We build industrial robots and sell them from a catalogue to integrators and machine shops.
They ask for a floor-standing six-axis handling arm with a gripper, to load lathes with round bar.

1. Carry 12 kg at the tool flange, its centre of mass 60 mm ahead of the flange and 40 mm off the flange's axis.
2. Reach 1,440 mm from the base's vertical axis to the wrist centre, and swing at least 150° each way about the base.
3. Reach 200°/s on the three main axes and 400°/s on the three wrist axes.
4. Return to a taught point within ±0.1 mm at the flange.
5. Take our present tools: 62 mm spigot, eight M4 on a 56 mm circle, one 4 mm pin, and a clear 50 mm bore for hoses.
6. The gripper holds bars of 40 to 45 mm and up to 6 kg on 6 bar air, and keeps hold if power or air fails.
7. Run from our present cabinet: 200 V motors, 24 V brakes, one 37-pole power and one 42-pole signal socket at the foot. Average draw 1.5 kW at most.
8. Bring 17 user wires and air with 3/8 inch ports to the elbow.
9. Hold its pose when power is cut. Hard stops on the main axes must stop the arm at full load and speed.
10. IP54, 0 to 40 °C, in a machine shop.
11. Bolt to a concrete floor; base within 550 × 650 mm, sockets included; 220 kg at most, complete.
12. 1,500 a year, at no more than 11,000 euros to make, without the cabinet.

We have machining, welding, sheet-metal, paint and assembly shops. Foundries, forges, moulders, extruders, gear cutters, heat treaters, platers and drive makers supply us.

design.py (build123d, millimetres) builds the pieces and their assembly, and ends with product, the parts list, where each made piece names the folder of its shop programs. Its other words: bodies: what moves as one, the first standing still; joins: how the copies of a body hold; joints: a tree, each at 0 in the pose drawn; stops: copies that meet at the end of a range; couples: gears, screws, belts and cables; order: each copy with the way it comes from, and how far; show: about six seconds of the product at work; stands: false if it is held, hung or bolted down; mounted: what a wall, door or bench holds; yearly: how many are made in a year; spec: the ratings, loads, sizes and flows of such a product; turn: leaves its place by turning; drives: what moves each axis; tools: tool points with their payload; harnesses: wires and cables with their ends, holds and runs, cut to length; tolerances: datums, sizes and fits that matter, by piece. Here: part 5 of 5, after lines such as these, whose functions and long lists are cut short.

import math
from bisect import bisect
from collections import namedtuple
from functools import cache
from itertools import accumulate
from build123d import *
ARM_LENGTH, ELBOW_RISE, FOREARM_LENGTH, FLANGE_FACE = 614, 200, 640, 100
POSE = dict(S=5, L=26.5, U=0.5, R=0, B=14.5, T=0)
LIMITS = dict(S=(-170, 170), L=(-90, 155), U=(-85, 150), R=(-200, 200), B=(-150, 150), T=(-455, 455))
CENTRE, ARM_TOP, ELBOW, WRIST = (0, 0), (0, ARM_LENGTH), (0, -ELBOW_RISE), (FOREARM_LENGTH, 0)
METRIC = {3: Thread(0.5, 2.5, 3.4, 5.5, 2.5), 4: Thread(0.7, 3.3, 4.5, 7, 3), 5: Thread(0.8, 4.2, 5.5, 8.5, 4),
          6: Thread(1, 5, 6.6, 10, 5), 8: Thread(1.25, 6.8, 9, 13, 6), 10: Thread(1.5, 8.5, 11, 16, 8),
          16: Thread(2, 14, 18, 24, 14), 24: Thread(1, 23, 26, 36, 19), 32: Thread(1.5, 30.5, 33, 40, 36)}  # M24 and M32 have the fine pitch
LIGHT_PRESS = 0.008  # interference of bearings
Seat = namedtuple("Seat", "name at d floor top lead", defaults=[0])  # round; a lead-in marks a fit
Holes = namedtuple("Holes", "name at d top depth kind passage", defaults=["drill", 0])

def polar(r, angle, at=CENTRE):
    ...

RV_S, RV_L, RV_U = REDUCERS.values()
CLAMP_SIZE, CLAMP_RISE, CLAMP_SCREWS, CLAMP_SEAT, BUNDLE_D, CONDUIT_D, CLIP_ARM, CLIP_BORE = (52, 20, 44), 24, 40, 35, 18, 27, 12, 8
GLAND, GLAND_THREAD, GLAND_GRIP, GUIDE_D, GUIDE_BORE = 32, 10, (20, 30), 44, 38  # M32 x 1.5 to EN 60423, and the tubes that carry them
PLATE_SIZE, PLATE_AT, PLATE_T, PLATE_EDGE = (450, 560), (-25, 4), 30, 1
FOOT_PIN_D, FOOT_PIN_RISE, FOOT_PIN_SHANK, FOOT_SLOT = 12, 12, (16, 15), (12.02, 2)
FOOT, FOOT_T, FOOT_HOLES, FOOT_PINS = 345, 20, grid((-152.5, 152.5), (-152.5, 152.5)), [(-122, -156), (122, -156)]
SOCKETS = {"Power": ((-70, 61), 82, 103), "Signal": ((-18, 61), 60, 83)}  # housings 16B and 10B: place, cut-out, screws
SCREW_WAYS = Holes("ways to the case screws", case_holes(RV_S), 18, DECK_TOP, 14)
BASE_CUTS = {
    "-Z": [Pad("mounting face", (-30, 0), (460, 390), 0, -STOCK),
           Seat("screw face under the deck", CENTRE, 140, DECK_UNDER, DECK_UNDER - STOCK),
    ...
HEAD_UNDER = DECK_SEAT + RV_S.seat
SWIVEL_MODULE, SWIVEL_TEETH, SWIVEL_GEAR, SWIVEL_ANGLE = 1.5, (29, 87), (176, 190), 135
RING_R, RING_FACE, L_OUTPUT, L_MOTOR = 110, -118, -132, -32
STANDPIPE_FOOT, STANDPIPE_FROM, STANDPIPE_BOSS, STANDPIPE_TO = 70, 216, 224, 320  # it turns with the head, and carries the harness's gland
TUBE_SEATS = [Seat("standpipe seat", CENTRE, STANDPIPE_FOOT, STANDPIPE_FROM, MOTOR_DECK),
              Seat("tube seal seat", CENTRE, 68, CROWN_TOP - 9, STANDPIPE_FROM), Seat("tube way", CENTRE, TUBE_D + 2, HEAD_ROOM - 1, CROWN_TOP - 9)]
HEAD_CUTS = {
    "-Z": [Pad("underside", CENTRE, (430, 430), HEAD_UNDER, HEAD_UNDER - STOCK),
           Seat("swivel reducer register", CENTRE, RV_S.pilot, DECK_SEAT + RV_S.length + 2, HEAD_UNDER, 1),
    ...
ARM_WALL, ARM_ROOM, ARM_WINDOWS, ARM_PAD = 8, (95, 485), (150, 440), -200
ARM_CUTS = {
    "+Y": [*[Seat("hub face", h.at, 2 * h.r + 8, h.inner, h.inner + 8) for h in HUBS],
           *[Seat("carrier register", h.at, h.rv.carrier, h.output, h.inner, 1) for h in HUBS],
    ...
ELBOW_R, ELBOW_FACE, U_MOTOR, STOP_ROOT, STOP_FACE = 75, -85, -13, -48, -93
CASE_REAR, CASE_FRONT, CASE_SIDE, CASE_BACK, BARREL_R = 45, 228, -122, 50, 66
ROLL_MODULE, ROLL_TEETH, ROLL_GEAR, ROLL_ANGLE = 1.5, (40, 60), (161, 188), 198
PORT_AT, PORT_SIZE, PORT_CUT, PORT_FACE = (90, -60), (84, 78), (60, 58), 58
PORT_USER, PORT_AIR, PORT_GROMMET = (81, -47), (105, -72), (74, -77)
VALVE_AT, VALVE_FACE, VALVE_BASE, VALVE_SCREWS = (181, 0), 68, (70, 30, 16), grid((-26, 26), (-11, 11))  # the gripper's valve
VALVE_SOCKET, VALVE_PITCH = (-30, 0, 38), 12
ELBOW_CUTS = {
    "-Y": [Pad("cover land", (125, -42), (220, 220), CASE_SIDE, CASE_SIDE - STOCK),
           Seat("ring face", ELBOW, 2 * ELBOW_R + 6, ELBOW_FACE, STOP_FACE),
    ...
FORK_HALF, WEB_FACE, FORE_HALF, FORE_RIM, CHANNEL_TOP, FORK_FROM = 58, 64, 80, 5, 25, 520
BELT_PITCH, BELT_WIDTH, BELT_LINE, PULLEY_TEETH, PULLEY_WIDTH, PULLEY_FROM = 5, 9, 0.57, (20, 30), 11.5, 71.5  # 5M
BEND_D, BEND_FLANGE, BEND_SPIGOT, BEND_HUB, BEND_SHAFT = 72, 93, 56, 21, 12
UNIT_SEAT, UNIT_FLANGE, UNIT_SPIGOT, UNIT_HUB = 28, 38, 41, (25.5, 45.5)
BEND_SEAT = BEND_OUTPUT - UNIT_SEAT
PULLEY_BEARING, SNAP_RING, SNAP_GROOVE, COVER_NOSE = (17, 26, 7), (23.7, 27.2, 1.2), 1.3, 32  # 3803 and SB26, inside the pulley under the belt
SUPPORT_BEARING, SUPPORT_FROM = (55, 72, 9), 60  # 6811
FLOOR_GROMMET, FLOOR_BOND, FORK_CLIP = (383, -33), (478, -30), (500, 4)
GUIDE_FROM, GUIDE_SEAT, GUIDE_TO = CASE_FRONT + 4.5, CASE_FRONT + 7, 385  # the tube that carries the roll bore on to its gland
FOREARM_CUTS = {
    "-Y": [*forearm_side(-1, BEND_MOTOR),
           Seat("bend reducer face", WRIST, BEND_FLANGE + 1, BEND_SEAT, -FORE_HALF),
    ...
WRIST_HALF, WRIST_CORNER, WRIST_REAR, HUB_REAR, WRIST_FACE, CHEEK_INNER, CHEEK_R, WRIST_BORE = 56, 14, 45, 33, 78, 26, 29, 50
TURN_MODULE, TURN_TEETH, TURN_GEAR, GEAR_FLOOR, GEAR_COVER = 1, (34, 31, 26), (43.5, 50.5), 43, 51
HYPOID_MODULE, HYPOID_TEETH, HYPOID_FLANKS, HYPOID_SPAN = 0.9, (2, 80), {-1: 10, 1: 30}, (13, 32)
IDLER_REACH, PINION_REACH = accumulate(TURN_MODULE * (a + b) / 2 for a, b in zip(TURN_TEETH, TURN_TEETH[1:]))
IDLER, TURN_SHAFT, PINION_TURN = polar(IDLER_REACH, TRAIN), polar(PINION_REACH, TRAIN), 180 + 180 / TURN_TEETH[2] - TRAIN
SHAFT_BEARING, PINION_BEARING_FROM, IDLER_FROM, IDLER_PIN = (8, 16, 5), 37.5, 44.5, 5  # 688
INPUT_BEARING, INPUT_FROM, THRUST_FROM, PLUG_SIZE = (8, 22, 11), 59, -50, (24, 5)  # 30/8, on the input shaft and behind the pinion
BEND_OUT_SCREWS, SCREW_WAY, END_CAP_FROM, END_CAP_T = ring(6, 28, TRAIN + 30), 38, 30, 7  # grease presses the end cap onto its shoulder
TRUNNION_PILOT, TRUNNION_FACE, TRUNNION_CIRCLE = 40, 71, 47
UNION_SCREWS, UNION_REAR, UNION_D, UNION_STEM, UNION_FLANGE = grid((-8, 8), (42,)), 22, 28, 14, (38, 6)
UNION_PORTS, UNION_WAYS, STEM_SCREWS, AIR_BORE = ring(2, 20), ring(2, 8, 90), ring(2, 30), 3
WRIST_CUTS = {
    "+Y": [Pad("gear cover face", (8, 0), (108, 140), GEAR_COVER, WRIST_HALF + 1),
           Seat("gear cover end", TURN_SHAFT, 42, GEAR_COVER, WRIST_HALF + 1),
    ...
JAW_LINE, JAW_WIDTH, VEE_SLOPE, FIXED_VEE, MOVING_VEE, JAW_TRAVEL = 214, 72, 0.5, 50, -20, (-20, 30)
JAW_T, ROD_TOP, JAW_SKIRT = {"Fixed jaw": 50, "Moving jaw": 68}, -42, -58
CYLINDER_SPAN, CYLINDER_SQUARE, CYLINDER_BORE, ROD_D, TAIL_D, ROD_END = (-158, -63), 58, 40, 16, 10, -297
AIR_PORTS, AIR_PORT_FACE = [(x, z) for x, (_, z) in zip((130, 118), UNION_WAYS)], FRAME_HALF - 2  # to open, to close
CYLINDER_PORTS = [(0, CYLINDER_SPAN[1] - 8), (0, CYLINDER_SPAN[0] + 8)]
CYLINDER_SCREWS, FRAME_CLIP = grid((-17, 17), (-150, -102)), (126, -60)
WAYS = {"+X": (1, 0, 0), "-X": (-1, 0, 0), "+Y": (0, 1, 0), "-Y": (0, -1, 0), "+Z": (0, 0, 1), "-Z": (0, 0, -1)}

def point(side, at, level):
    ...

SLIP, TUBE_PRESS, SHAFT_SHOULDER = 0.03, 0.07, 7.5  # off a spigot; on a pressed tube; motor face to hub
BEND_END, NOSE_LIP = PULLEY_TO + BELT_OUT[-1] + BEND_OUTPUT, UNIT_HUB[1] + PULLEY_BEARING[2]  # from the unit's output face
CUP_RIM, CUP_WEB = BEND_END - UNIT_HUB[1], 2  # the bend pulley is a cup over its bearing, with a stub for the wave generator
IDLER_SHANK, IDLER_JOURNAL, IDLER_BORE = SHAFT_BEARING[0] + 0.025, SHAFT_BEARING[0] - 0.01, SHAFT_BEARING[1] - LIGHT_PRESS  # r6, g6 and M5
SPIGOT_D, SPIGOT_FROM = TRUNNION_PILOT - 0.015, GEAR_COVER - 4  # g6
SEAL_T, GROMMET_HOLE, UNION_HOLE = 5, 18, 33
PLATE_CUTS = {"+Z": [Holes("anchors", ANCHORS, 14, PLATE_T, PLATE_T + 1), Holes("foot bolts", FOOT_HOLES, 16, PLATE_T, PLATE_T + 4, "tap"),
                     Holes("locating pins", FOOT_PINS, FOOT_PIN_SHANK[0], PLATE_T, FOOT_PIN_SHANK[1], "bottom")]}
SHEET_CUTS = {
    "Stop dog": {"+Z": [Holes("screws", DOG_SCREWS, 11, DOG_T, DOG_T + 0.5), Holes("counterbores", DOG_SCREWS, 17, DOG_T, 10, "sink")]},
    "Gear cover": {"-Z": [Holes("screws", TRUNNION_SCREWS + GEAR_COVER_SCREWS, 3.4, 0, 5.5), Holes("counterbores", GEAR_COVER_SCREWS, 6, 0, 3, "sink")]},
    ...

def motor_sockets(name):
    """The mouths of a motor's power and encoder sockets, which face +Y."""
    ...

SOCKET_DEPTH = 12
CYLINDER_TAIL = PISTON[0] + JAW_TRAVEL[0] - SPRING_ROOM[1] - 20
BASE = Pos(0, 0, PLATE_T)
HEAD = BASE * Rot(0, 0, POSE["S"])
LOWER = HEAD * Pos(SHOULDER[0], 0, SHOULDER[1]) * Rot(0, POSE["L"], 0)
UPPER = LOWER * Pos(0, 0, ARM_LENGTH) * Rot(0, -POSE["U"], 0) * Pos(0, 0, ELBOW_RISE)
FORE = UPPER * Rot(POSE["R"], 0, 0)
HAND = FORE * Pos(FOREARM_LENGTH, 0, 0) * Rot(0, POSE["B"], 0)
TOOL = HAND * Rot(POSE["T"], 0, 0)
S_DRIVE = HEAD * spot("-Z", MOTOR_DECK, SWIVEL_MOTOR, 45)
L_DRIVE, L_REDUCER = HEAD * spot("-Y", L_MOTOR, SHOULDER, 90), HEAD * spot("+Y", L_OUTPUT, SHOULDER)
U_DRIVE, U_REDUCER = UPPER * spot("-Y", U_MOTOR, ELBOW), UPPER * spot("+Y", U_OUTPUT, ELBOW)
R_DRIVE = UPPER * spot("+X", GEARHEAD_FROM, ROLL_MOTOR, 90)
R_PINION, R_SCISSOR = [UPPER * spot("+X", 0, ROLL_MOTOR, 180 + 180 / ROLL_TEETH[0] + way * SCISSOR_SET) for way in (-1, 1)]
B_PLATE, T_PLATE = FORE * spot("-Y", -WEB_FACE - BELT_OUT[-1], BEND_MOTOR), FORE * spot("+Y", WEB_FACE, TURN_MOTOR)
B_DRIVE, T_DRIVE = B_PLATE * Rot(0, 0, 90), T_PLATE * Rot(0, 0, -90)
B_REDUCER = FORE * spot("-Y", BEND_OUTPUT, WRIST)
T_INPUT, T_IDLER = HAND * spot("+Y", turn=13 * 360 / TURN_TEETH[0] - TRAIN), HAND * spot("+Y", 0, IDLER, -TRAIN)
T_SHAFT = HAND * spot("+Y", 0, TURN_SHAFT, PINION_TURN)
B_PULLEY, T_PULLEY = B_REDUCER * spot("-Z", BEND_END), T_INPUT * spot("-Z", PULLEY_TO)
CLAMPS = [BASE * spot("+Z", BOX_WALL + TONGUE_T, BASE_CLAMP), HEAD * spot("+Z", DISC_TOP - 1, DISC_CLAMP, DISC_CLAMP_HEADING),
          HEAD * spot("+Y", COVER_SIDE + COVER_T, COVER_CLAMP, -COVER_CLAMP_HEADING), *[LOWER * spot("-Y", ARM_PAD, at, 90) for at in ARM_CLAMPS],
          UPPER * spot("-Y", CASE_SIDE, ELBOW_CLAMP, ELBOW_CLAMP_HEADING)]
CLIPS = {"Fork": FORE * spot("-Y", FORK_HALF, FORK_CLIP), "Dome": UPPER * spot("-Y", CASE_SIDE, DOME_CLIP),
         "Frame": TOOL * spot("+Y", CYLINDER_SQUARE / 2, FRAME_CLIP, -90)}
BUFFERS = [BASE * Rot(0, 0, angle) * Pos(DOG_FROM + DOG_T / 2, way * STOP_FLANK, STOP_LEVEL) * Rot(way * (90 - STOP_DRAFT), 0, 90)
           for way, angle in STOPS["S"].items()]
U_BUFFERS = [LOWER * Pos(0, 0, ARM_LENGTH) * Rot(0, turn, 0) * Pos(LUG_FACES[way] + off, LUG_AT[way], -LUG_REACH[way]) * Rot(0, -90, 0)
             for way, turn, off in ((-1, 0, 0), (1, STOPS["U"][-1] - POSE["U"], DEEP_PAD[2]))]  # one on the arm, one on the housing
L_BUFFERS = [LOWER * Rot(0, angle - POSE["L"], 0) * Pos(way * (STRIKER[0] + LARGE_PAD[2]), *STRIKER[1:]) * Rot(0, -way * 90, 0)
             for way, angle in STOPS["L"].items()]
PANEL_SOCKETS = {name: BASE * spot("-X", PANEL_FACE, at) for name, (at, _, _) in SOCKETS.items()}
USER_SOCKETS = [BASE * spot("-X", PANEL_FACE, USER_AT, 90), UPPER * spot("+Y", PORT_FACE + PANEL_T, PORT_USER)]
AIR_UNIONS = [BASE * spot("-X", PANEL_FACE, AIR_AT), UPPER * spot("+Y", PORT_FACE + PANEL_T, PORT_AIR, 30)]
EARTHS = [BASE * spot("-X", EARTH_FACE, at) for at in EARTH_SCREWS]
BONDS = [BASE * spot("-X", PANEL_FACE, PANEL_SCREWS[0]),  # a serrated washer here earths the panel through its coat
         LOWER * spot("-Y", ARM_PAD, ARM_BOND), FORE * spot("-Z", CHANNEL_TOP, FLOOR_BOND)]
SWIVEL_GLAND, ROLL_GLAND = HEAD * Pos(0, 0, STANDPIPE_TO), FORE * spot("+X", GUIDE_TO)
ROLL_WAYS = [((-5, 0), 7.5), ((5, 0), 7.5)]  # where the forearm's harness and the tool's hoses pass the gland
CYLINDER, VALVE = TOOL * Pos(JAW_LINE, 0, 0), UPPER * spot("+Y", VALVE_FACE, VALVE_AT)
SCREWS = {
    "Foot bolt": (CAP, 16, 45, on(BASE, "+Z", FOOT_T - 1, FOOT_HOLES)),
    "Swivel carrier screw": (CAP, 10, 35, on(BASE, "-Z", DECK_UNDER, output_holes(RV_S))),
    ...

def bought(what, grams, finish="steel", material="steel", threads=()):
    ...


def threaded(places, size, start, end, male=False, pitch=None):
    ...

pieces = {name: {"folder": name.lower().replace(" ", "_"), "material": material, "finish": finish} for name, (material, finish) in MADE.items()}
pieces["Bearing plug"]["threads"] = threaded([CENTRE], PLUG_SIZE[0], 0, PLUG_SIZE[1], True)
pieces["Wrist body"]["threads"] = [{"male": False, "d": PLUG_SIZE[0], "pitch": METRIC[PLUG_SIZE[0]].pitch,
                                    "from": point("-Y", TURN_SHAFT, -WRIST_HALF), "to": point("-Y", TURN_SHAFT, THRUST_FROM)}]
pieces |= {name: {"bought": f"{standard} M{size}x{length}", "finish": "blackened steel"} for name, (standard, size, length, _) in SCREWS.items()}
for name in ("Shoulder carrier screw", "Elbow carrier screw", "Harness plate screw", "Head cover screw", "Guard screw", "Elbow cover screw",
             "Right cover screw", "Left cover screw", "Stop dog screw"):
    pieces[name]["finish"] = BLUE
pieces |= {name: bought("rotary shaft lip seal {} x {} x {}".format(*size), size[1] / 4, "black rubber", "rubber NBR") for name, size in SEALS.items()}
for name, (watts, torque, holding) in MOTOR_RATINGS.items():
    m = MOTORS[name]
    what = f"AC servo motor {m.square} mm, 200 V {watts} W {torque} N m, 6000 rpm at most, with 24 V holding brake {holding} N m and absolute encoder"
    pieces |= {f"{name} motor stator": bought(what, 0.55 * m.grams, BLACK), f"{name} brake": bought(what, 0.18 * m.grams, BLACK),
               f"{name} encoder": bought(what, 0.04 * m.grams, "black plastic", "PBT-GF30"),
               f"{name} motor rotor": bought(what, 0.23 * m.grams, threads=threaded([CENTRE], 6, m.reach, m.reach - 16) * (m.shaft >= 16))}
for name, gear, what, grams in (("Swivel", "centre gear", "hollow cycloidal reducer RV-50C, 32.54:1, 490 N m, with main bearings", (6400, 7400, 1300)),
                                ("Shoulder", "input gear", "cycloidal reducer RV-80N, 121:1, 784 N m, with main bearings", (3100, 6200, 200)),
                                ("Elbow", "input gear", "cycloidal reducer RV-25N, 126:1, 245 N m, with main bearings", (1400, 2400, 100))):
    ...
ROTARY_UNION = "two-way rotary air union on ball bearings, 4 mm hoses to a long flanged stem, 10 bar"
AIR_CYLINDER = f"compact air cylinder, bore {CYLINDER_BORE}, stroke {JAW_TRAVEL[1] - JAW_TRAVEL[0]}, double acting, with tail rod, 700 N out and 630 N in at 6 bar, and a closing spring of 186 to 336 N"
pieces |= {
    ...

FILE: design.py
    **{name: bought(what, grams, "black rubber", "rubber NBR") for name, what, grams in (
        ("Port grommet", "grommet 18 x 4", 2), ("Union grommet", f"grommet {UNION_HOLE} x 4", 4), ("Forearm grommet", "grommet 18 x 5", 2),
        ("Sealing cap", f"gearbox end cap {TRUNNION_PILOT} x {END_CAP_T}, rubber on a steel cup", 12), ("Deck plug", f"flanged sealing plug {SCREW_WAYS.d}", 2),
        ("Sleeve grommet", f"slit membrane grommet {WRIST_BORE}, one way", 9))},
    **{f"{name} gland": bought(f"cable gland M{GLAND} x 1.5, IP68, slit insert for {ways}", 26, "black plastic", "PA6",
                               threaded([CENTRE], GLAND, 0, -GLAND_THREAD, True)) for name, ways in (("Swivel", "15 to 21 mm"), ("Roll", "2 x 8 mm"))},
    "Rotary union body": bought(ROTARY_UNION, 40, "aluminium", "aluminium"), "Rotary union stem": bought(ROTARY_UNION, 120),
    "Gripper valve": bought("5/2 air valve, bistable, two solenoids 24 V 1 W, on a sub-base with silencers and a non-return valve in its inlet", 130,
                            "aluminium", "aluminium"),
    "Cylinder barrel": bought(AIR_CYLINDER, 820, "white paint", "aluminium",
                              [{"male": False, "d": 5, "pitch": METRIC[5].pitch, "from": [-CYLINDER_SQUARE / 2, *at], "to": [7 - CYLINDER_SQUARE / 2, *at]}
                               for at in CYLINDER_SCREWS]),
    "Cylinder piston": bought(AIR_CYLINDER, 255, threads=threaded([CENTRE], 8, ROD_TOP, ROD_TOP - 18)
                              + threaded([CENTRE], TAIL_D, CYLINDER_TAIL - JAW_TRAVEL[1], ROD_END, True))}


def copies(names):
    """Copies from a list in words: "Buffer-2:3" is a run, a screw's name all of its kind, any other name its first copy."""
    found = []
    for name in names.split(", "):
        piece, _, run = name.rpartition("-")
        if run[0].isdigit():
            found += [f"{piece}-{k}" for k in range(int(run.split(":")[0]), int(run.split(":")[-1]) + 1)]
        else:
            found += [name] if name[0] == "@" else [f"{name}-{k + 1}" for k in range(len(SCREWS[name][3]) if name in SCREWS else 1)]
    return found


def motor(name, k=1):
    return f"{name} motor stator-{k}, {name} brake-{k}, {name} encoder-{k}"


def xyz(frame, *at):
    return [round(v, 4) for v in (frame * Pos(*at or (0, 0, 0))).position]


def way(frame, side="+Z"):
    return [round(v, 6) for v in ((frame * Pos(*WAYS.get(side, side))).position - frame.position).normalized()]


bodies = {name: copies(names) for name, names in {
    "base": "Mounting plate, Base",
    "head": f"Turning head, Swivel reducer case, Swivel O-ring, Swivel case screw, Stop dog, Stop dog screw, Tube seal, {motor('Swivel')}, "
            "Swivel motor screw, Cover post-1:3, Head cover, Head cover screw, Harness plate, Harness plate screw, Bundle clamp-2, "
            "Conduit clamp-1, Clamp screw-1:2, Plate clamp screw-3:4, Shoulder buffer-1:2, Shoulder reducer case, Shoulder O-ring, Shoulder case screw, "
            f"Shoulder input seal, {motor('Shoulder')}, Shoulder motor screw, Grease plug-1:2, Grease plug-7:8, Core plug, Clinch nut-1:3, "
            "Centre bearing outer ring, Standpipe, Swivel gland",
    "lower arm": "Lower arm, Shoulder reducer carrier, Shoulder carrier screw, Elbow reducer carrier, Elbow carrier screw, Guard post-1:4, "
                 "Arm guard, Guard screw, Conduit clamp-2:3, Clamp screw-3:6, Elbow buffer-1, Grease plug-5:6, Bond screw-1, Earth lock washer-2, "
                 "Shoulder carrier washer-1:12, Elbow carrier washer-1:10",
    "elbow housing": f"Elbow housing, Elbow reducer case, Elbow O-ring, Elbow case screw, Elbow input seal, {motor('Elbow')}, Elbow motor screw, "
                     "Grease plug-3:4, Elbow cover, Elbow cover screw, Rear plate, Rear plate screw, Guide sleeve, Sleeve screw, Port plate, "
                     "Port plate screw, Port grommet, User socket-2, User socket screw-3:4, Air union-2, Union nut-2, Conduit clamp-4, "
                     f"Clamp screw-7:8, Roll reducer case, Gearhead screw, {motor('Roll')}, Roll motor screw, Roll seal, "
                     "Roll bearing outer ring, Roll bearing screw, Grease plug-9:11, Sleeve grommet, Motor collar, Mouth seal, Cable clip-2, Clip screw-2, "
                     "Elbow buffer-2, Gripper valve, Valve screw",
    "forearm": "Forearm, Roll shaft, Roll bearing inner ring, Forearm screw, Right side cover, Left side cover, Right cover screw, "
               "Left cover screw, Forearm grommet, Cable clip-1, Clip screw-1, Motor plate-1:2, Motor plate screw, Wrist drive screw, "
               f"{motor('Wrist')}, {motor('Wrist', 2)}, Bend belt, Turn belt, Bend reducer case, "
               "Bend case screw, Support bearing outer ring, Cable bush, Guide tube, Roll gland, Bond screw-2, Earth lock washer-3, "
               "Input cover, Pulley bearing outer ring, Snap ring",
    "wrist": "Wrist body, Bend flexspline, Bend output screw, Trunnion, Trunnion screw, Sealing cap, Support bearing inner ring, "
             "Input bearing outer ring, Pinion bearing outer ring, Thrust bearing outer ring, Bearing plug, Grease plug-12:15, Flange rear seal, "
             "Flange front seal, Bearing cap, Bearing cap screw, Flange bearing outer ring, Union bracket, Bracket screw, "
             "Rotary union body, Union grommet, Gear cover, Gear cover screw, Idler washer, Idler pin, Idler bearing inner ring",
    "flange": "Tool flange, Flange bearing inner ring, Tool dowel, Gripper frame, Tool screw, Jaw plate, Jaw plate screw, "
              "Hypoid wheel, Wheel shim, Wheel screw, Rotary union stem, Stem screw, Fixed jaw, Cylinder barrel, Cylinder screw, "
              "Cable clip-3, Clip screw-3",
    "jaw": "Moving jaw, Cylinder piston, Rod plate, Rod screw, Jaw sleeve-1:4, Jaw washer-1:4, Moving jaw screw, Stop nut-1:2",
    "swivel gear": "Swivel centre gear, Centre bearing inner ring",
    "swivel rotor": "Swivel motor rotor, Swivel pinion, Pinion washer, Pinion end screw",
    "shoulder rotor": "Shoulder motor rotor, Shoulder input gear, Input gear screw-1",
    "elbow rotor": "Elbow motor rotor, Elbow input gear, Input gear screw-2",
    "roll pinion": "Roll pinion, Roll flexspline, Roll pinion screw, Scissor gear, Scissor screw",
    "roll rotor": "Roll motor rotor, Roll wave generator",
    "bend input": "Bend wave generator, Bend pulley, Bend key, Pulley bearing inner ring",
    "bend rotor": "Wrist motor rotor-1, Motor pulley-1, Pulley set screw-1",
    "turn pinion": "Hypoid pinion, Pinion gear, Key-2, Pinion bearing inner ring, Thrust bearing inner ring, Hypoid washer, Hypoid end screw",
    "turn idler": "Idler gear, Idler bearing outer ring",
    "turn input": "Turn input shaft, Key-1, Input bearing inner ring, Wrist pulley, Pulley set screw-3",
    "turn rotor": "Wrist motor rotor-2, Motor pulley-2, Pulley set screw-2"}.items()}


def hinge(name, parent, frame, side="+Z", moves=None, axis=None):
    joint = {"name": name, "type": "hinge", "on": parent, "moves": moves or name, "at": xyz(frame), "axis": way(frame, side)}
    return joint | ({"range": [end - POSE[axis] for end in LIMITS[axis]]} if axis else {})


# The ranges are the bare robot's; with this gripper fitted, the controller keeps it clear of forearm and head.
joints = [hinge("swivel", "base", HEAD * Pos(0, 0, HEAD_UNDER), "+Z", "head", "S"),
          hinge("shoulder", "head", LOWER * Pos(0, RING_FACE, 0), "+Y", "lower arm", "L"),
          hinge("elbow", "lower arm", LOWER * Pos(0, ELBOW_FACE, ARM_LENGTH), "-Y", "elbow housing", "U"),
          hinge("roll", "elbow housing", FORE * Pos(CASE_FRONT, 0, 0), "+X", "forearm", "R"),
          hinge("bend", "forearm", HAND, "+Y", "wrist", "B"),
          hinge("turn", "wrist", TOOL * Pos(WRIST_FACE, 0, 0), "+X", "flange", "T"),
          {"name": "grip", "type": "slide", "on": "flange", "moves": "jaw", "at": xyz(CYLINDER, 0, 0, CYLINDER_SPAN[1]), "axis": way(TOOL),
           "range": list(JAW_TRAVEL)},
          hinge("swivel gear", "head", HEAD * Pos(0, 0, SWIVEL_GEAR[0])), hinge("swivel rotor", "head", S_DRIVE, "-Z"),
          hinge("shoulder rotor", "head", L_DRIVE, "-Z"), hinge("elbow rotor", "elbow housing", U_DRIVE),
          hinge("roll pinion", "elbow housing", R_PINION * Pos(0, 0, ROLL_GEAR[0])), hinge("roll rotor", "elbow housing", R_DRIVE),
          hinge("bend input", "forearm", B_PULLEY), hinge("bend rotor", "forearm", B_PLATE, "-Z"),
          hinge("turn pinion", "wrist", T_SHAFT * Pos(0, 0, THRUST_FROM)), hinge("turn idler", "wrist", T_IDLER * Pos(0, 0, IDLER_FROM)),
          hinge("turn input", "wrist", T_INPUT * Pos(0, 0, INPUT_FROM)), hinge("turn rotor", "forearm", T_PLATE)]


def couple(follows, drive, ratio, between, **more):
    return {"follows": follows, "drive": drive, "ratio": ratio, "between": copies(between), **more}


BELT_RATIO = PULLEY_TEETH[1] / PULLEY_TEETH[0]
couples = [couple("swivel gear", "swivel", -32.54, "Swivel centre gear, Swivel reducer carrier", unit=True),
           couple("swivel rotor", "swivel gear", -SWIVEL_TEETH[1] / SWIVEL_TEETH[0], "Swivel pinion, Swivel centre gear"),
           couple("shoulder rotor", "shoulder", 121, "Shoulder input gear, Shoulder reducer carrier", unit=True),
           couple("elbow rotor", "elbow", -126, "Elbow input gear, Elbow reducer carrier", unit=True),
           couple("roll pinion", "roll", -ROLL_TEETH[1] / ROLL_TEETH[0], "Roll pinion, Roll shaft"),
           couple("roll rotor", "roll pinion", -50, "Roll wave generator, Roll flexspline", unit=True),
           couple("bend input", "bend", -50, "Bend wave generator, Bend flexspline", unit=True),
           couple("bend rotor", "bend input", BELT_RATIO, "Motor pulley-1, Bend pulley", belt="Bend belt-1"),
           couple("turn pinion", "turn", -HYPOID_TEETH[1] / HYPOID_TEETH[0], "Hypoid pinion, Hypoid wheel"),
           couple("turn idler", "turn pinion", -TURN_TEETH[2] / TURN_TEETH[1], "Idler gear, Pinion gear"),
           couple("turn input", "turn idler", -TURN_TEETH[1] / TURN_TEETH[0], "Turn input shaft, Idler gear"),
           couple("turn rotor", "turn input", BELT_RATIO, "Motor pulley-2, Wrist pulley", belt="Turn belt-1")]

drives = [{"joint": joint, "by": copies(f"{name} motor stator-{k}, {name} motor rotor-{k}"), "rated": rated, "peak": peak, "speed": speed, "brake": True}
          for joint, name, k, rated, peak, speed in (("swivel", "Swivel", 1, 240, 720, 260), ("shoulder", "Shoulder", 1, 600, 1800, 230),
                                                     ("elbow", "Elbow", 1, 240, 610, 260), ("roll", "Roll", 1, 30, 64, 470),
                                                     ("bend", "Wrist", 1, 25, 56, 470), ("turn", "Wrist", 2, 12, 24, 700))]
drives[-1]["with"] = "bend"  # bending also turns the turn belt; the couples leave that share out
# Less friction, the air gives 570 N either way: the vees hold 250 N along a part that weighs 71.
# The valve keeps its place without current, and its non-return valve keeps the air in if the supply fails. Without any air
# the spring still gives 200 N on a 40 mm bar, and the vees hold 89 N.
drives.append({"joint": "grip", "by": copies("Cylinder barrel, Cylinder piston"), "rated": 570, "peak": 570, "speed": 200})

joins = [[*copies(pair), "press"] for pair in (
    *[f"Board standoff-{k}, Battery lid" for k in range(1, 5)], "Tube seal, Turning head", "Shoulder input seal, Turning head",
    "Elbow input seal, Elbow housing", "Roll seal, Elbow housing", "Flange rear seal, Wrist body", "Flange front seal, Bearing cap",
    "Sealing cap, Wrist body", "Support bearing inner ring, Trunnion", "Input bearing outer ring, Trunnion",
    "Idler pin, Wrist body", "Idler bearing outer ring, Idler gear",
    "Pinion bearing inner ring, Hypoid pinion", "Pinion gear, Hypoid pinion", "Key-1, Turn input shaft", "Key-2, Hypoid pinion",
    "Cable bush, Roll shaft", "Bend key, Bend pulley", "Bend wave generator, Bend pulley",
    "Core plug, Turning head", *[f"Clinch nut-{k}, Head cover" for k in (1, 2, 3)], *[f"Locating pin-{k}, Mounting plate" for k in (1, 2)],
    *[f"Deck plug-{k + 1}, Base" for k in range(RV_S.case_screws)],
    "Centre bearing inner ring, Swivel centre gear",
    "Standpipe, Turning head", "Sleeve grommet, Guide sleeve", "Guide tube, Forearm", "Rotary union body, Union grommet",
    "Flange bearing inner ring, Tool flange", "Tool dowel, Tool flange",
    # This bought hub slides onto its keyed motor shaft and is locked by a set screw of its own
    "Roll wave generator, Roll motor rotor")]
joins += [[*copies(pair), "glue"] for pair in (
    "Buffer-1, Base", "Buffer-2, Base", "Elbow buffer-1, Lower arm", "Elbow buffer-2, Elbow housing", "Shoulder buffer-1, Turning head",
    "Shoulder buffer-2, Turning head", "Motor collar, Rear plate", "Mouth seal, Elbow housing",
    "Pulley bearing inner ring, Bend pulley")]  # the last with retaining compound
joins += [[*copies(pair), "snap"] for pair in ("Snap ring, Input cover", "Cable bush, Roll shaft")]


def put(names, frame=None, side="+Z", travel=60):
    return {"put": copies(names)} | ({"from": way(frame, side), "travel": travel} if frame else {})


def led(names, frame, *moves):
    """A piece that comes in by several moves, each (side, travel), listed from its place outward."""
    return put(names) | {"path": [[travel * v for v in way(frame, side)] for side, travel in moves]}


def screw(names):
    """Screws go in along their own axis."""
    name, _, k = copies(names)[0].rpartition("-")
    return put(names, SCREWS[name][3][int(k) - 1], travel=SCREWS[name][2] + 90)


def group(name, first, *steps):
    return {"group": name, "steps": [put(first), *steps]}


def whole_motor(name, k=1):
    return f"{motor(name, k)}, {name} motor rotor-{k}"


def bearing(name, k=1):
    return f"{name} bearing inner ring-{k}, {name} bearing outer ring-{k}"


# Liquid gasket closes the faces of motors, reducers, foot, cable tube, bearing cap and covers
order = [
    # The centre gear stands on the anvil for its bearing, and only then goes into the reducer.
    group("centre gear", "Swivel centre gear", put(bearing("Centre"), HEAD)),
    group("swivel reducer", "Swivel reducer case, Swivel reducer carrier", put("Swivel O-ring", HEAD), put("@centre gear", HEAD)),
    group("stand", "Turning head", put("Core plug", HEAD, "-Z", 80), put("@swivel reducer", HEAD, "-Z", 120), screw("Swivel case screw"),
          put("Stop dog", HEAD, "+X", 90), screw("Stop dog screw"), put("Tube seal", HEAD, travel=400), screw("Grease plug-7:8"),
          *[put(f"Shoulder buffer-{k + 1}", L_BUFFERS[k]) for k in (0, 1)]),
    group("foot", "Base", *[put(f"Buffer-{k + 1}", BUFFERS[k]) for k in (0, 1)], put("Deck plug-1:8", BASE), put("@stand", BASE, travel=120),
          screw("Swivel carrier screw"), put("Cable tube", BASE, "-Z", 240), screw("Tube screw"), put("Standpipe", HEAD, travel=400),
          put("Swivel gland", HEAD, travel=300)),
    put("Mounting plate"), put("Anchor stud-1:4", BASE), put("Anchor washer-1:4", BASE, travel=130), put("Anchor nut-1:4", BASE, travel=130),
    put("Locating pin-1:2", BASE), put("@foot", BASE, travel=200), screw("Foot bolt"),
    put("Earth screw washer-1:3", EARTHS[0]), screw("Earth screw"),
    group("swivel drive", whole_motor("Swivel"), put("Swivel pinion", S_DRIVE), put("Pinion washer", S_DRIVE), screw("Pinion end screw")),
    put("@swivel drive", HEAD, travel=420), screw("Swivel motor screw"),
    put("Bundle clamp-2", HEAD), screw("Clamp screw-1:2"), put("Cover post-1:3", HEAD),
    group("shoulder reducer", "Shoulder reducer case, Shoulder reducer carrier", put("Shoulder O-ring", L_REDUCER)),
    put("@shoulder reducer", HEAD, "-Y", 200), screw("Shoulder case screw"),
    put("Shoulder input seal", HEAD, "+Y", 250), screw("Grease plug-1:2"),
    group("shoulder drive", whole_motor("Shoulder"), put("Shoulder input gear", L_DRIVE), screw("Input gear screw-1")),
    put("@shoulder drive", HEAD, "+Y", 300), screw("Shoulder motor screw"),
    group("head cover", "Head cover", put("Clinch nut-1:3", HEAD, "+Y", 220)), put("@head cover", HEAD), screw("Head cover screw"),
    group("harness plate", "Harness plate", put("Conduit clamp-1", HEAD, "+Y"), screw("Plate clamp screw-3:4")),
    put("@harness plate", HEAD, "-Y"), screw("Harness plate screw"),
    put("Lower arm", LOWER, "-Y", 200), put("Shoulder carrier washer-1:12", LOWER, "-Y"), screw("Shoulder carrier screw"),
    put("Elbow buffer-1", U_BUFFERS[0], "+Y"), put("Earth lock washer-2", BONDS[1]), screw("Bond screw-1"),
    screw("Grease plug-5:6"), put("Guard post-1:4", LOWER, "-Y"), put("Conduit clamp-2:3", LOWER, "-Y"), screw("Clamp screw-3:6"),
    group("elbow reducer", "Elbow reducer case, Elbow reducer carrier", put("Elbow O-ring", U_REDUCER)),
    group("elbow drive", whole_motor("Elbow"), put("Elbow input gear", U_DRIVE), screw("Input gear screw-2")),
    group("roll shaft", "Roll shaft", put("Cable bush", FORE, "-X")),
    group("elbow", "Elbow housing", put("Elbow buffer-2", U_BUFFERS[1]),
          put("@elbow reducer", UPPER, "-Y", 120), screw("Elbow case screw"), put("Elbow input seal", UPPER, "+Y", 100),
          screw("Grease plug-3:4, Grease plug-9:10"), put("@elbow drive", UPPER, "+Y", 160), screw("Elbow motor screw"),
          put("@roll shaft", UPPER, "+X", 130), put(bearing("Roll"), UPPER, "+X"), screw("Roll bearing screw")),
    put("@elbow", LOWER, "+Y", 150), put("Elbow carrier washer-1:10", LOWER, "-Y"), screw("Elbow carrier screw"),
    group("trunnion", "Trunnion", put(bearing("Support"), HAND, "-Y"), put(bearing("Input"), HAND, "-Y"), put("Turn input shaft", HAND, "-Y"),
          put("Key-1", T_INPUT, "+X")),
    group("hypoid pinion", "Hypoid pinion", put(bearing("Thrust"), HAND, "-Y"), put("Hypoid washer", HAND, "-Y"), screw("Hypoid end screw"),
          put(bearing("Pinion"), HAND, "+Y"), put("Key-2", T_SHAFT, "+X")),
    group("idler", "Idler gear", put(bearing("Idler"), HAND, "+Y")),
    group("flange", "Bearing cap", put("Flange front seal", HAND, "-X"), put(bearing("Flange"), HAND, "-X"), put("Tool flange", HAND, "+X"),
          put("Wheel shim", HAND, "-X"), put("Hypoid wheel", HAND, "-X"), screw("Wheel screw")),
    *[group(name, f"Motor plate-{k}", put(whole_motor("Wrist", k), plate, "-Z"), screw(f"Wrist drive screw-{2 * k - 1}:{2 * k}"),
            put(f"Motor pulley-{k}", plate), screw(f"Pulley set screw-{k}")) for name, k, plate in (("bend drive", 1, B_PLATE), ("turn drive", 2, T_PLATE))],
    # The wave generator is pressed on with the pulley's back on the anvil; it then slips into the flexspline as it is turned.
    group("input cover", "Input cover", put(bearing("Pulley"), B_REDUCER, "-Z"), put("Snap ring", B_REDUCER, "-Z")),
    group("bend input", "Bend pulley", put("@input cover", B_PULLEY), put("Bend key", B_PULLEY, "+X"), put("Bend wave generator", B_PULLEY)),
    group("bend reducer", "Bend reducer case, Bend flexspline", put("@bend input", B_REDUCER)),
    group("union bracket", "Union bracket", put("Union grommet", HAND, "-X")),
    group("wrist", "Wrist body", put("Flange rear seal", HAND, "+X"), put("@hypoid pinion", HAND, "-Y", 120), put("Bearing plug", HAND, "-Y"),
          put("Pinion gear", HAND, "+Y"), put("Idler pin", HAND, "+Y"), put("@idler", HAND, "+Y"), put("Idler washer", HAND, "+Y"),
          put("Gear cover", HAND, "+Y"), screw("Gear cover screw"), put("@flange", HAND, "+X"), screw("Bearing cap screw"), put("@union bracket", HAND, "-X", 90),
          screw("Bracket screw"), *[screw(f"Grease plug-{k}") for k in range(12, 16)]),
    group("forearm", "Forearm", put("Forearm grommet", FORE, "-Z", 100), put("Guide tube", FORE, "-X", 180), put("Roll gland", ROLL_GLAND),
          put("Cable clip-1", FORE, "-Z", 100), led("Clip screw-1", FORE, ("-Y", 40), ("-Z", 80)),
          put("Earth lock washer-3", BONDS[2], travel=100), screw("Bond screw-2"),
          put("@wrist", HAND, "+X", 120), put("@bend reducer", FORE, "-Y"), screw("Bend case screw"), screw("Bend output screw"),
          put("Sealing cap", HAND, "+Y"), put("@trunnion", HAND, "+Y"), screw("Trunnion screw"), put("Wrist pulley", HAND, "+Y"),
          screw("Pulley set screw-3"), put("@bend drive", FORE, "-Y", 150), screw("Motor plate screw-1:2"), put("@turn drive", FORE, "+Y", 150),
          screw("Motor plate screw-3:4")),
    put("@forearm", FORE, "+X"), screw("Forearm screw"), put("Roll seal", UPPER, "-X", 120),
    # The pinion enters the mesh with its lock screws snug. At the mesh's tightest place a pin holds the scissor gear while the motor
    # takes up the play; then the screws are tightened
    group("roll pinion", "Roll pinion", put("Scissor gear", R_DRIVE), screw("Scissor screw")),
    # The wave generator is fixed to its motor on the bench, before it slips into the flexspline.
    group("roll motor", "Roll wave generator", put(whole_motor("Roll"), R_DRIVE, "-Z")),
    group("roll drive", "Roll reducer case, Roll flexspline", put("@roll pinion", R_DRIVE),
          screw("Roll pinion screw"), put("@roll motor", R_DRIVE, "-Z"), screw("Roll motor screw")),
    put("@roll drive", UPPER, "-X", 180), screw("Gearhead screw"), led("Grease plug-11", UPPER, ("+X", 12), ("-Y", 90)),
    put("Conduit clamp-4", UPPER, "-Y"), screw("Clamp screw-7:8"),
    put("Mouth seal", CLAMPS[-1], "-X"), put("Cable clip-2", UPPER, "-Y"), screw("Clip screw-2"),
    group("tongue", "Clamp tongue", put("Bundle clamp-1", BASE), screw("Plate clamp screw-1:2")),
    led("@tongue", BASE, ("+Z", 3), ("-X", 170)), led("Tongue screw", BASE, ("+Z", 20), ("-X", 70)),
    group("port plate", "Port plate", put("Port grommet", UPPER, "-Y"), put("User socket-2", UPPER, "+Y"), screw("User socket screw-3:4"),
          put("Air union-2", UPPER, "+Y"), put("Union nut-2", UPPER, "-Y")),
    put("@port plate", UPPER, "+Y"), screw("Port plate screw"),
    group("panel", "Connector panel", put("Air union-1", BASE, "-X"), put("Union nut-1", BASE, "+X"),
          put("Power socket, Signal socket, User socket-1", BASE, "-X"), screw("Socket screw"), screw("User socket screw-1:2")),
    put("@panel", BASE, "-X"), put("Earth lock washer-1", BONDS[0]), screw("Panel screw"),
    group("battery lid", "Battery lid", put("Board standoff-1:4", BASE, "-X"), put("Backup board", BASE, "+X"), screw("Board screw")),
    put("@battery lid", BASE, "-X"), screw("Lid screw"),
    group("rear plate", "Rear plate", put("Motor collar", UPPER, "+X")), put("@rear plate", UPPER, "-X", 90), screw("Rear plate screw"),
    put("Guide sleeve", UPPER, "-X", 90), screw("Sleeve screw"), put("Sleeve grommet", UPPER, "-X"),
    put("Elbow cover", UPPER, "-Y"), screw("Elbow cover screw"), put("Arm guard", LOWER, "-Y", 90), screw("Guard screw"),
    # The endless belts are slipped over their pulleys, and tensioned by sliding the motor plates
    put("Bend belt") | {"in_place": "wound"}, put("Turn belt") | {"in_place": "wound"},
    put("Right side cover", FORE, "-Y"), screw("Right cover screw"), put("Left side cover", FORE, "+Y"), screw("Left cover screw"),
    group("cylinder", "Cylinder barrel, Cylinder piston", put("Stop nut-1", TOOL, "-Z"), put("Stop nut-2", TOOL, "-Z"),
          put("Rod plate", TOOL), screw("Rod screw")),
    group("gripper", "Gripper frame", put("Rotary union body, Rotary union stem", TOOL, "-X"), led("Stem screw-1", TOOL, ("-X", 16), ("+Y", 40)),
          led("Stem screw-2", TOOL, ("-X", 16), ("-Y", 40)), put("@cylinder", TOOL, "+X"), screw("Cylinder screw"),
          put("Cable clip-3", TOOL, "+Y"), screw("Clip screw-3")),
    put("Gripper valve", VALVE), screw("Valve screw"),
    put("Tool dowel", TOOL, "+X"), put("@gripper", TOOL, "+X", 100), screw("Tool screw"),
    led("Moving jaw", TOOL, ("+Z", 36), ("+X", 100)), put("Jaw sleeve-1:4", TOOL), put("Jaw washer-1:4", TOOL), screw("Moving jaw screw"),
    put("Jaw plate", TOOL), screw("Jaw plate screw-1:4"),
    put("Fixed jaw", TOOL, "+X", 100), screw("Jaw plate screw-5:6")]

# Supplies come from the controller's cabinet through the base panel; its stop circuit cuts the amplifiers and lets the brakes close.
#   200 V three-phase, an amplifier for each axis, power socket: S 5.7 A, L 8.5 A, U 4.4 A, R 1.6 A, B and T 1.3 A; three times that at peak
#   24 V, a brake output for each axis, power socket: 0.3 to 0.8 A each
#   5 V, 0.15 A each, and a screened twisted data pair for each encoder, signal socket; each screen has a pin at both ends
#   3.6 V from the backup board's cell, 0.1 mA each, to every encoder
#   17 user wires with earth, and air at 6 bar, from the panel to the port plate on the elbow housing
#   Earth: 4 mm2 from the power socket's earth contact to the base; from there a bond each to lower arm and forearm; a core to each motor
# All cores are loose, fine-stranded PTFE wires, which bear 1,300 degrees of twist a metre and more; the data pairs bear 720.
# Nothing grips them on the axis short of the glands: they have 250 mm for the swivel's 170 degrees, and 285 mm for the roll's 200.
# The urethane air hose shears by 5% at the swivel's limit, a sixth of what kinks it.
SEALED, COVERED = ("M17 6", "M12 8"), ("Micro-Fit 2x3", "DF11 2x4")  # power and encoder plugs, in the open and under a cover
AXES = {"S": ("Swivel", 1, S_DRIVE, SEALED, 1.0, 5.7, 0.6), "L": ("Shoulder", 1, L_DRIVE, SEALED, 2.5, 8.5, 0.8),
        "U": ("Elbow", 1, U_DRIVE, SEALED, 0.75, 4.4, 0.4), "R": ("Roll", 1, R_DRIVE, COVERED, 0.25, 1.6, 0.3),
        "B": ("Wrist", 1, B_DRIVE, COVERED, 0.25, 1.3, 0.3), "T": ("Wrist", 2, T_DRIVE, COVERED, 0.25, 1.3, 0.3)}
ANGLED = {"S": (1, 0, -0.8), "U": (1, 0, -1.2)}


def contacts(copy, frame, kind, **rating):
    """A panel socket; its crimped contacts are pushed home before the panel is screwed on."""
    return {"on": copy, "drawn": copy, "by": kind, "at": xyz(frame, 0, 0, -SOCKET_DEPTH), "out": way(frame, "-Z"), "fitted_in_place": True, **rating}


def eye(copy, size, frame, out):
    return {"on": copy, "by": f"ring M{size}", "at": xyz(frame), "out": way(frame, out), "row": way(frame)}


def breakout(frame, at, along):
    return {"at": xyz(frame, *at), "along": way(frame, along)}


def clip(name, aside=0):
    return {"by": f"Cable clip-{list(CLIPS).index(name) + 1}", **breakout(CLIPS[name], (0, aside, CLIP_BORE / 2 + 1.5), "+X")}


def gland(name, frame, at=CENTRE):
    return {"by": f"{name} gland-1", **breakout(frame, (*at, sum(GLAND_GRIP) / 2), "+Z")}


def connect(harness, axis, start, end):
    """One axis's cores; start and end are each the six power pins and the seven encoder pins."""
    mm2, amps, brake_amps = AXES[axis][4:]
    cores = [(f"{axis}_{phase}", f"{mm2} mm2 PTFE flex 600 V {colour}", amps) for phase, colour in zip("UVW", ("red", "white", "black"))]
    cores += [(f"{axis}_PE", f"{mm2} mm2 PTFE flex 600 V green-yellow", 0)]
    cores += [(f"{axis}_BRAKE{pole}", "0.25 mm2 PTFE flex 600 V grey", brake_amps) for pole in "+-"]
    cores += [(f"{axis}_5V", "AWG26 PTFE flex red", 0.15), (f"{axis}_0V", "AWG26 PTFE flex black", 0.15),
              ("VBAK", "AWG28 PTFE flex orange", 0.001), ("GND", "AWG28 PTFE flex brown", 0.001)]
    harness["wires"] += [[net, a, b, wire, load] for (net, wire, load), a, b in zip(cores, start, end)]
    pair = zip((("DATA+", "blue"), ("DATA-", "white"), ("SCREEN", "screen")), start[-3:], end[-3:])
    harness["cables"].append({"kind": "2x0.14 twisted pair screened robot cable", "d": 2.5, "from": start[-1].split(".")[0], "to": end[-1].split(".")[0],
                              "cores": [[f"{axis}_{net}", a.split(".")[1], b.split(".")[1], colour, 0.02] for (net, colour), a, b in pair]})


def pins(end, count, after=0):
    return [f"{end}.{after + k + 1}" for k in range(count)]


arm = {"name": "Arm harness", "after": "Tongue screw-1", "cables": [{"kind": "black PU air hose", "d": 8, "from": "air_in", "to": "air_out"}],
       "ends": {"power": contacts("Power socket-1", PANEL_SOCKETS["Power"], "heavy-duty 37", amps=10, mm2=2.5),
                "signal": contacts("Signal socket-1", PANEL_SOCKETS["Signal"], "heavy-duty 42", amps=10, mm2=2.5),
                "arm_earth": eye("Earth screw-2", 5, EARTHS[1], "+Y"), "fore_earth": eye("Earth screw-3", 5, EARTHS[2], "+Y"),
                "bond": eye("Bond screw-1", 4, BONDS[1], "-Y"), "cell": {"board": "Backup board-1", "ref": "J1"}},
       "wires": [*[[f"USER{k}", f"user_in.{k}", f"user_out.{k}", "AWG24 PTFE flex grey", 1] for k in range(1, 18)],
                 ["USER_PE", "user_in.18", "user_out.18", "AWG22 PTFE flex green-yellow"],
                 ["PE", "arm_earth.1", "bond.1", "2.5 mm2 PTFE flex green-yellow"],
                 ["PE", "fore_earth.1", "wrist_power.13", "0.75 mm2 PTFE flex green-yellow"]]}
# The socket's earth contact makes first; its screw terminal is at the end of the module frame
earth = {"name": "Earth lead", "after": "Tongue screw-1", "runs": [["socket", 110, "base"]],
         "ends": {"socket": {"on": "Power socket-1", "by": "ferrule", "at": xyz(PANEL_SOCKETS["Power"], 0, SOCKETS["Power"][1] / 2 - 5, -SOCKET_DEPTH),
                             "out": way(PANEL_SOCKETS["Power"], "-Z")},
                  "base": eye("Earth screw-1", 5, EARTHS[0], (-1, 0.6, 0))},
         "wires": [["PE", "socket.1", "base.1", "4 mm2 flex green-yellow"]]}
# The forearm has a harness of its own, which plugs on under the elbow's domed cover
fore = {"name": "Forearm harness", "after": "Tongue screw-1", "cables": [], "ends": {"bond": eye("Bond screw-2", 4, BONDS[2], "-X")},
        "wires": [["PE", "wrist_power.13", "bond.1", "0.75 mm2 PTFE flex green-yellow"]]}
for end, by, x in (("wrist_power", "Micro-Fit 2x7", 188), ("wrist_signal", "DF11 2x7", 164)):
    plug = {"on": "Elbow housing-1", "by": by, "at": xyz(UPPER, x, CASE_SIDE - 6, -28), "row": way(UPPER, "+X")}
    arm["ends"][end] = plug | {"out": way(UPPER, "-Z"), "mates": f"Forearm harness.{end}", "fitted_in_place": True}
    fore["ends"][end] = plug | {"out": way(UPPER), "mates": f"Arm harness.{end}"}
for k, side in enumerate(("in", "out")):
    arm["ends"][f"user_{side}"] = contacts(f"User socket-{k + 1}", USER_SOCKETS[k], "M23 19")
    arm["ends"][f"air_{side}"] = {"on": f"Air union-{k + 1}", "by": "fitting", "at": xyz(AIR_UNIONS[k], 0, 0, -SOCKET_DEPTH),
                                  "out": way(AIR_UNIONS[k], "-Z")}
for n, (axis, (name, k, frame, plugs, *_)) in enumerate(AXES.items()):
    owner = fore if name == "Wrist" else arm
    for end, by, at in zip(("motor", "encoder"), plugs, motor_sockets(name)):
        owner["ends"][f"{axis}_{end}"] = {"on": f"{name} motor stator-{k}", "by": by, "at": xyz(frame, *at), "out": way(frame, "+Y"), "row": way(frame),
                                          "fitted_in_place": True, "keyed": "by the axis letter on plug and motor"}
        if axis in ANGLED:
            owner["ends"][f"{axis}_{end}"]["exit"] = way(frame, ANGLED[axis])
    # Power pins 1 to 12 are the 40 A contacts, for the phases and earths of S, L and U; 13 to 36 bear 10 A, and 37 is spare.
    source = pins("power", 4, 4 * n) + pins("power", 2, 24 + 2 * n) + pins("signal", 2, 5 * n) + pins("cell", 2, 2 * n) + pins("signal", 3, 5 * n + 2)
    if owner is fore:
        joint = pins("wrist_power", 6, 6 * (k - 1)) + pins("wrist_signal", 7, 7 * (k - 1))
        connect(arm, axis, source, joint)
        source = joint
    connect(owner, axis, source, pins(f"{axis}_motor", 6) + pins(f"{axis}_encoder", 7))

arm["holds"] = {f"clamp{k}": {"by": copy, **breakout(place, (0, 0, CLAMP_RISE), "+X")}
                for k, (copy, place) in enumerate(zip(copies("Bundle clamp-1:2, Conduit clamp-1:4"), CLAMPS), 1)}
arm["holds"] |= {"gland": gland("Swivel", SWIVEL_GLAND), "head": breakout(HEAD, (-10, -194, 196), (1, -0.25, 0.2)),
                 "S": breakout(HEAD, (-5, -95, 315), (0.45, -0.55, -0.7)), "L": breakout(HEAD, (-12, -30, 412), (-0.1, 1, 0.7)),
                 "guard": breakout(LOWER, (0, ARM_PAD - CLAMP_RISE, 262), "+Z"), "U": breakout(UPPER, (62, 112, -116), (0.3, 0, 1)),
                 "elbow": breakout(UPPER, (82, -142, -82), (0.55, 0.3, 0.78)), "port": breakout(UPPER, (88, -30, -66), "+Y")}
fore["holds"] = {"dome": clip("Dome"), "gland": gland("Roll", ROLL_GLAND, ROLL_WAYS[0][0]),
                 "wrist": breakout(FORE, (*FLOOR_GROMMET, CHANNEL_TOP + 2), "+Z")}
SLEEVE = "black sleeve"
arm["runs"] = [["power", 190, xyz(BASE, -160, -60, 62), "clamp1"],
               *[[end, length, "clamp1"] for end, length in (("signal", 175), ("user_in", 175), ("air_in", 176), ("cell", 190), ("arm_earth", 140),
                                                             ("fore_earth", 135))],
               {"via": ["clamp1", 405, xyz(BASE, -22, 0, 48), xyz(BASE, 0, 0, 90), xyz(HEAD, 0, 0, 205), "gland", 410, xyz(HEAD, -45, -35, 400),
                        xyz(HEAD, -105, -85, 310), xyz(HEAD, -128, -118, 210), "clamp2", 76, "head", 104, "clamp3"], "cover": SLEEVE},
               {"via": ["clamp3", 440, xyz(LOWER, -5, -212, 0), "clamp4"], "cover": "conduit 20"},
               {"via": ["clamp4", 36, "guard", 84, "clamp5"], "cover": "conduit 20"}, ["guard", 42, "bond"],
               {"via": ["clamp5", 396, xyz(LOWER, -15, -208, 500), xyz(LOWER, 0, -165, 620), "clamp6"], "cover": "conduit 20"},
               {"via": ["head", 200, xyz(HEAD, 35, -165, 212), "S"], "cover": SLEEVE},
               {"via": ["head", 330, xyz(HEAD, 45, -170, 215), xyz(HEAD, 25, -135, 270), "L"], "cover": SLEEVE},
               ["clamp6", 32, "elbow"], ["elbow", 135, "wrist_power"], ["elbow", 112, "wrist_signal"],
               {"via": ["elbow", 120, xyz(UPPER, 90, -105, -68), "port"], "cover": SLEEVE}, ["port", 125, "user_out"], ["port", 84, "air_out"],
               {"via": ["port", 175, xyz(UPPER, PORT_GROMMET[0], PORT_FACE, PORT_GROMMET[1]), xyz(UPPER, 74, 92, -80), "U"], "cover": SLEEVE}]
fore["runs"] = [["wrist_power", 80, "dome"], ["wrist_signal", 65, "dome"], ["gland", 75, "bond"],
                {"via": ["dome", 475, xyz(UPPER, 95, -110, 14), xyz(UPPER, 85, -45, 16), xyz(UPPER, 120, *ROLL_WAYS[0][0]),
                         "gland", 150, xyz(FORE, 445, -18, -5), xyz(FORE, 410, -33, -18), "wrist"], "cover": SLEEVE}]
PIGTAILS = {"S": ("S", 170, 135), "L": ("L", 86, 120), "U": ("U", 86, 70), "R": ("elbow", 64, 90), "B": ("wrist", 32, 45), "T": ("wrist", 65, 75)}
for axis, (start, *lengths) in PIGTAILS.items():
    (fore if start == "wrist" else arm)["runs"] += [{"via": [start, length, f"{axis}_{end}"], **({"cover": SLEEVE} if axis == start else {})}
                                                    for end, length in zip(("motor", "encoder"), lengths)]


def fitting(copy, frame, at, out, pitch=0):
    """A push-in mouth; with a pitch, two side by side along Y."""
    return {"on": copy, "by": "fitting", "at": xyz(frame, *at), "out": way(frame, out), **({"pitch": pitch, "row": way(frame, "+Y")} if pitch else {})}


def hose(name, d, start, end, via, count=1, **held):
    run = ["start", *via, "end"]
    return {"name": name, "ends": {"start": start, "end": end}, "holds": held, "runs": [{"via": run, "cover": SLEEVE} if count > 1 else run],
            "cables": [{"kind": "black PU air hose", "d": d, "from": "start", "to": "end"}] * count}


# The gripper's valve takes its air and three user wires from the port plate
valve = {"name": "Valve lead", "runs": [["user", 125, "valve"]],
         "ends": {"user": {"on": "User socket-2", "by": "M23 19", "at": xyz(USER_SOCKETS[1], 0, 0, 22), "out": way(USER_SOCKETS[1]), "row": way(UPPER)},
                  "valve": {"on": "Gripper valve-1", "by": "M8 3", "at": xyz(VALVE, *VALVE_SOCKET), "out": way(VALVE), "row": way(UPPER)}},
         "cables": [{"kind": "3x0.25 PUR cable", "d": 4, "from": "user", "to": "valve",
                     "cores": [[f"USER{k}", str(k), str(k), colour, 0.05] for k, colour in enumerate(("brown", "black", "blue"), 1)]}]}
# Its two hoses take the way that the hollow upper arm and wrist leave for them, then the rotary union and the frame.
harnesses = [arm, earth, fore, valve,
             hose("Supply hose", 6, fitting("Air union-2", AIR_UNIONS[1], (0, 0, 3), "+Z"),
                  fitting("Gripper valve-1", VALVE, (0, VALVE_BASE[1] / 2, VALVE_BASE[2] / 2), "+Y"), [130]),
             hose("Tool hose", 4, fitting("Gripper valve-1", VALVE, (-VALVE_BASE[0] / 2, 0, VALVE_BASE[2] / 2), "-X", VALVE_PITCH),
                  fitting("Rotary union body-1", HAND, (UNION_REAR, 0, 0), "-X", math.dist(*UNION_PORTS)),
                  [245, xyz(UPPER, 30, 74, 0), xyz(UPPER, -15, 40, 0), "sleeve", 405, "gland", 110, "clip", 205], 2,
                  sleeve={"by": "Sleeve grommet-1", **breakout(UPPER, (CASE_REAR - 20.5, *ROLL_WAYS[1][0]), "+X")},
                  gland=gland("Roll", ROLL_GLAND, ROLL_WAYS[1][0]), clip=clip("Fork")),
             *[hose(f"{name} hose", 4, fitting("Gripper frame-1", TOOL, point("+Y", start, AIR_PORT_FACE), "+Y"),
                    fitting("Cylinder barrel-1", CYLINDER, point("+Y", end, CYLINDER_SQUARE / 2), "+Y"),
                    [to_clip, "clip", from_clip], clip=clip("Frame", aside))
               for (name, aside, to_clip, from_clip), start, end in zip((("Opening", 2, 74, 128), ("Closing", -2, 68, 150)), AIR_PORTS, CYLINDER_PORTS)]]


def fits(cuts, position=0.1):
    """Registers and seal seats are H7; a bearing seat is JS6 about its tight size."""
    return {"general": "ISO 2768-mK",
            "features": [{"at": point(side, cut.at, (cut.floor + cut.top) / 2), "d": cut.d, "size": "JS6" if cut.d % 1 else "H7", "position": position}
                         for side, features in cuts.items() for cut in features if isinstance(cut, Seat) and cut.lead]}


tolerances = {"Base": fits(BASE_CUTS), "Turning head": fits(HEAD_CUTS), "Lower arm": fits(ARM_CUTS), "Elbow housing": fits(ELBOW_CUTS),
              "Forearm": fits(FOREARM_CUTS, 0.05), "Wrist body": fits(WRIST_CUTS, 0.03), "Mounting plate": fits(PLATE_CUTS),
              "Bearing cap": fits(SHEET_CUTS["Bearing cap"], 0.05)}
for name, d, level, places in (("Base", FOOT_PIN_D, 5, FOOT_PINS[:1]), ("Mounting plate", FOOT_PIN_SHANK[0], PLATE_T - 5, FOOT_PINS)):
    tolerances[name]["features"] += [{"at": (*at, level), "d": d, "size": "H7", "position": 0.1} for at in places]
# The wrist's gear centres stay within 0.03, under half of what their backlash allows.
# The fork's two seats are bored in one pass; the support bearing's C3 clearance and its floating ring take up what is left.
tolerances["Wrist body"]["datums"] = [(IDLER_REACH, GEAR_COVER, 20), (0, SPIGOT_FROM, 0), point("+Y", TURN_SHAFT, GEAR_FLOOR - 3)]
tolerances["Wrist body"]["features"] += [{"at": point("+Y", cut.at[0], cut.top - 3), "d": cut.d, "size": "H7", "position": 0.03}
                                         for cut in WRIST_CUTS["+Y"] if isinstance(cut, Holes) and cut.kind == "ream"]
tolerances["Forearm"]["datums"] = [point("-Y", polar(41, 76, WRIST), BEND_SEAT), point("-Y", WRIST, BEND_SEAT + 5)]
tolerances["Turning head"]["features"] += [{"at": (0, 0, cut.floor + 4), "d": cut.d, "size": "H7", "position": 0.1} for cut in TUBE_SEATS[:2]]
for name, seats in {  # level, diameter and band of the fits on turned pieces
        "Trunnion": [(GEAR_COVER + 2, SPIGOT_D, "js6"), (SUPPORT_FROM + 4, SUPPORT_BEARING[0] + LIGHT_PRESS, "js6"),
                     (INPUT_FROM + 5, INPUT_BEARING[1] - LIGHT_PRESS, "JS6")],
        "Idler pin": [(GEAR_FLOOR - 4, IDLER_SHANK, "js6"), (IDLER_FROM + 2, IDLER_JOURNAL, "js5")], "Idler gear": [(IDLER_FROM + 2, IDLER_BORE, "JS5")],
        "Input cover": [(UNIT_FLANGE + 2, BEND_SPIGOT, "H7"), (NOSE_LIP - 3, PULLEY_BEARING[1], "H7")],
        "Bend pulley": [(CUP_RIM + 5, BEND_SHAFT + 0.03, "js7")], "Standpipe": [(STANDPIPE_FROM + 4, STANDPIPE_FOOT + TUBE_PRESS, "js7")],
        "Guide tube": [(GUIDE_SEAT + 5, WRIST_BORE + TUBE_PRESS, "js7")]}.items():
    tolerances[name] = {"general": "ISO 2768-mK", "features": [{"at": (0, 0, level), "d": d, "size": size, "position": 0.02} for level, d, size in seats]}

product = {
    "name": "Six-axis industrial robot arm, 12 kg, 1440 mm reach, with vee-jaw gripper",
    "yearly": 1500,
    "pieces": pieces, "bodies": bodies, "joins": joins, "joints": joints, "couples": couples, "drives": drives,
    "stops": [{"joint": "grip", "at": JAW_TRAVEL[0], "between": copies("Cylinder piston, Cylinder barrel")},
              {"joint": "grip", "at": JAW_TRAVEL[1], "between": copies("Stop nut-1, Cylinder barrel")}],
    # The payload is the flange's rating. With this gripper, the wrist's allowed 22 N m leave 7.2 kg for the part.
    "tools": [{"on": "Tool flange-1", "at": xyz(TOOL, FLANGE_FACE, 0, 0), "payload_kg": 12}],
    "order": order, "harnesses": harnesses, "tolerances": tolerances,
    "show": [{"move": {"shoulder": 14, "elbow": 4, "bend": 38, "grip": JAW_TRAVEL[0]}, "seconds": 1},
             {"move": {"grip": JAW_TRAVEL[1]}, "seconds": 0.4},
             {"move": {"shoulder": -28, "elbow": 0, "bend": 10}, "seconds": 1},
             {"move": {"swivel": -95, "elbow": 30, "roll": 90, "bend": -60, "turn": 180}, "seconds": 1.3},
             {"move": {"shoulder": 16, "elbow": 8, "roll": 0, "bend": 40, "turn": 90}, "seconds": 1.1},
             {"move": {"grip": JAW_TRAVEL[0]}, "seconds": 0.4},
             {"move": {"swivel": 0, "shoulder": 0, "elbow": 0, "bend": 0, "turn": 0, "grip": 0}, "seconds": 1.3}],
    # The studs go on into the concrete, and are drawn down to the floor only
    "stands": False, "mounted": copies("Mounting plate, Anchor stud-1:4"),
    # IP54: glands close standpipe and guide tube, a grommet the guide sleeve, foam the elbow's harness mouth and motor window, plugs the deck.
    "spec": {"grams": 192000, "volts": 200, "watts": 1500, "ip": 54,
             "flows": [{"of": "air", "bar": 6, "bore": 2.5, "in": xyz(HAND, UNION_REAR + 1, *start), "out": xyz(TOOL, *point("+Y", end, AIR_PORT_FACE - 1))}
                       for start, end in zip(UNION_PORTS, AIR_PORTS)]}}
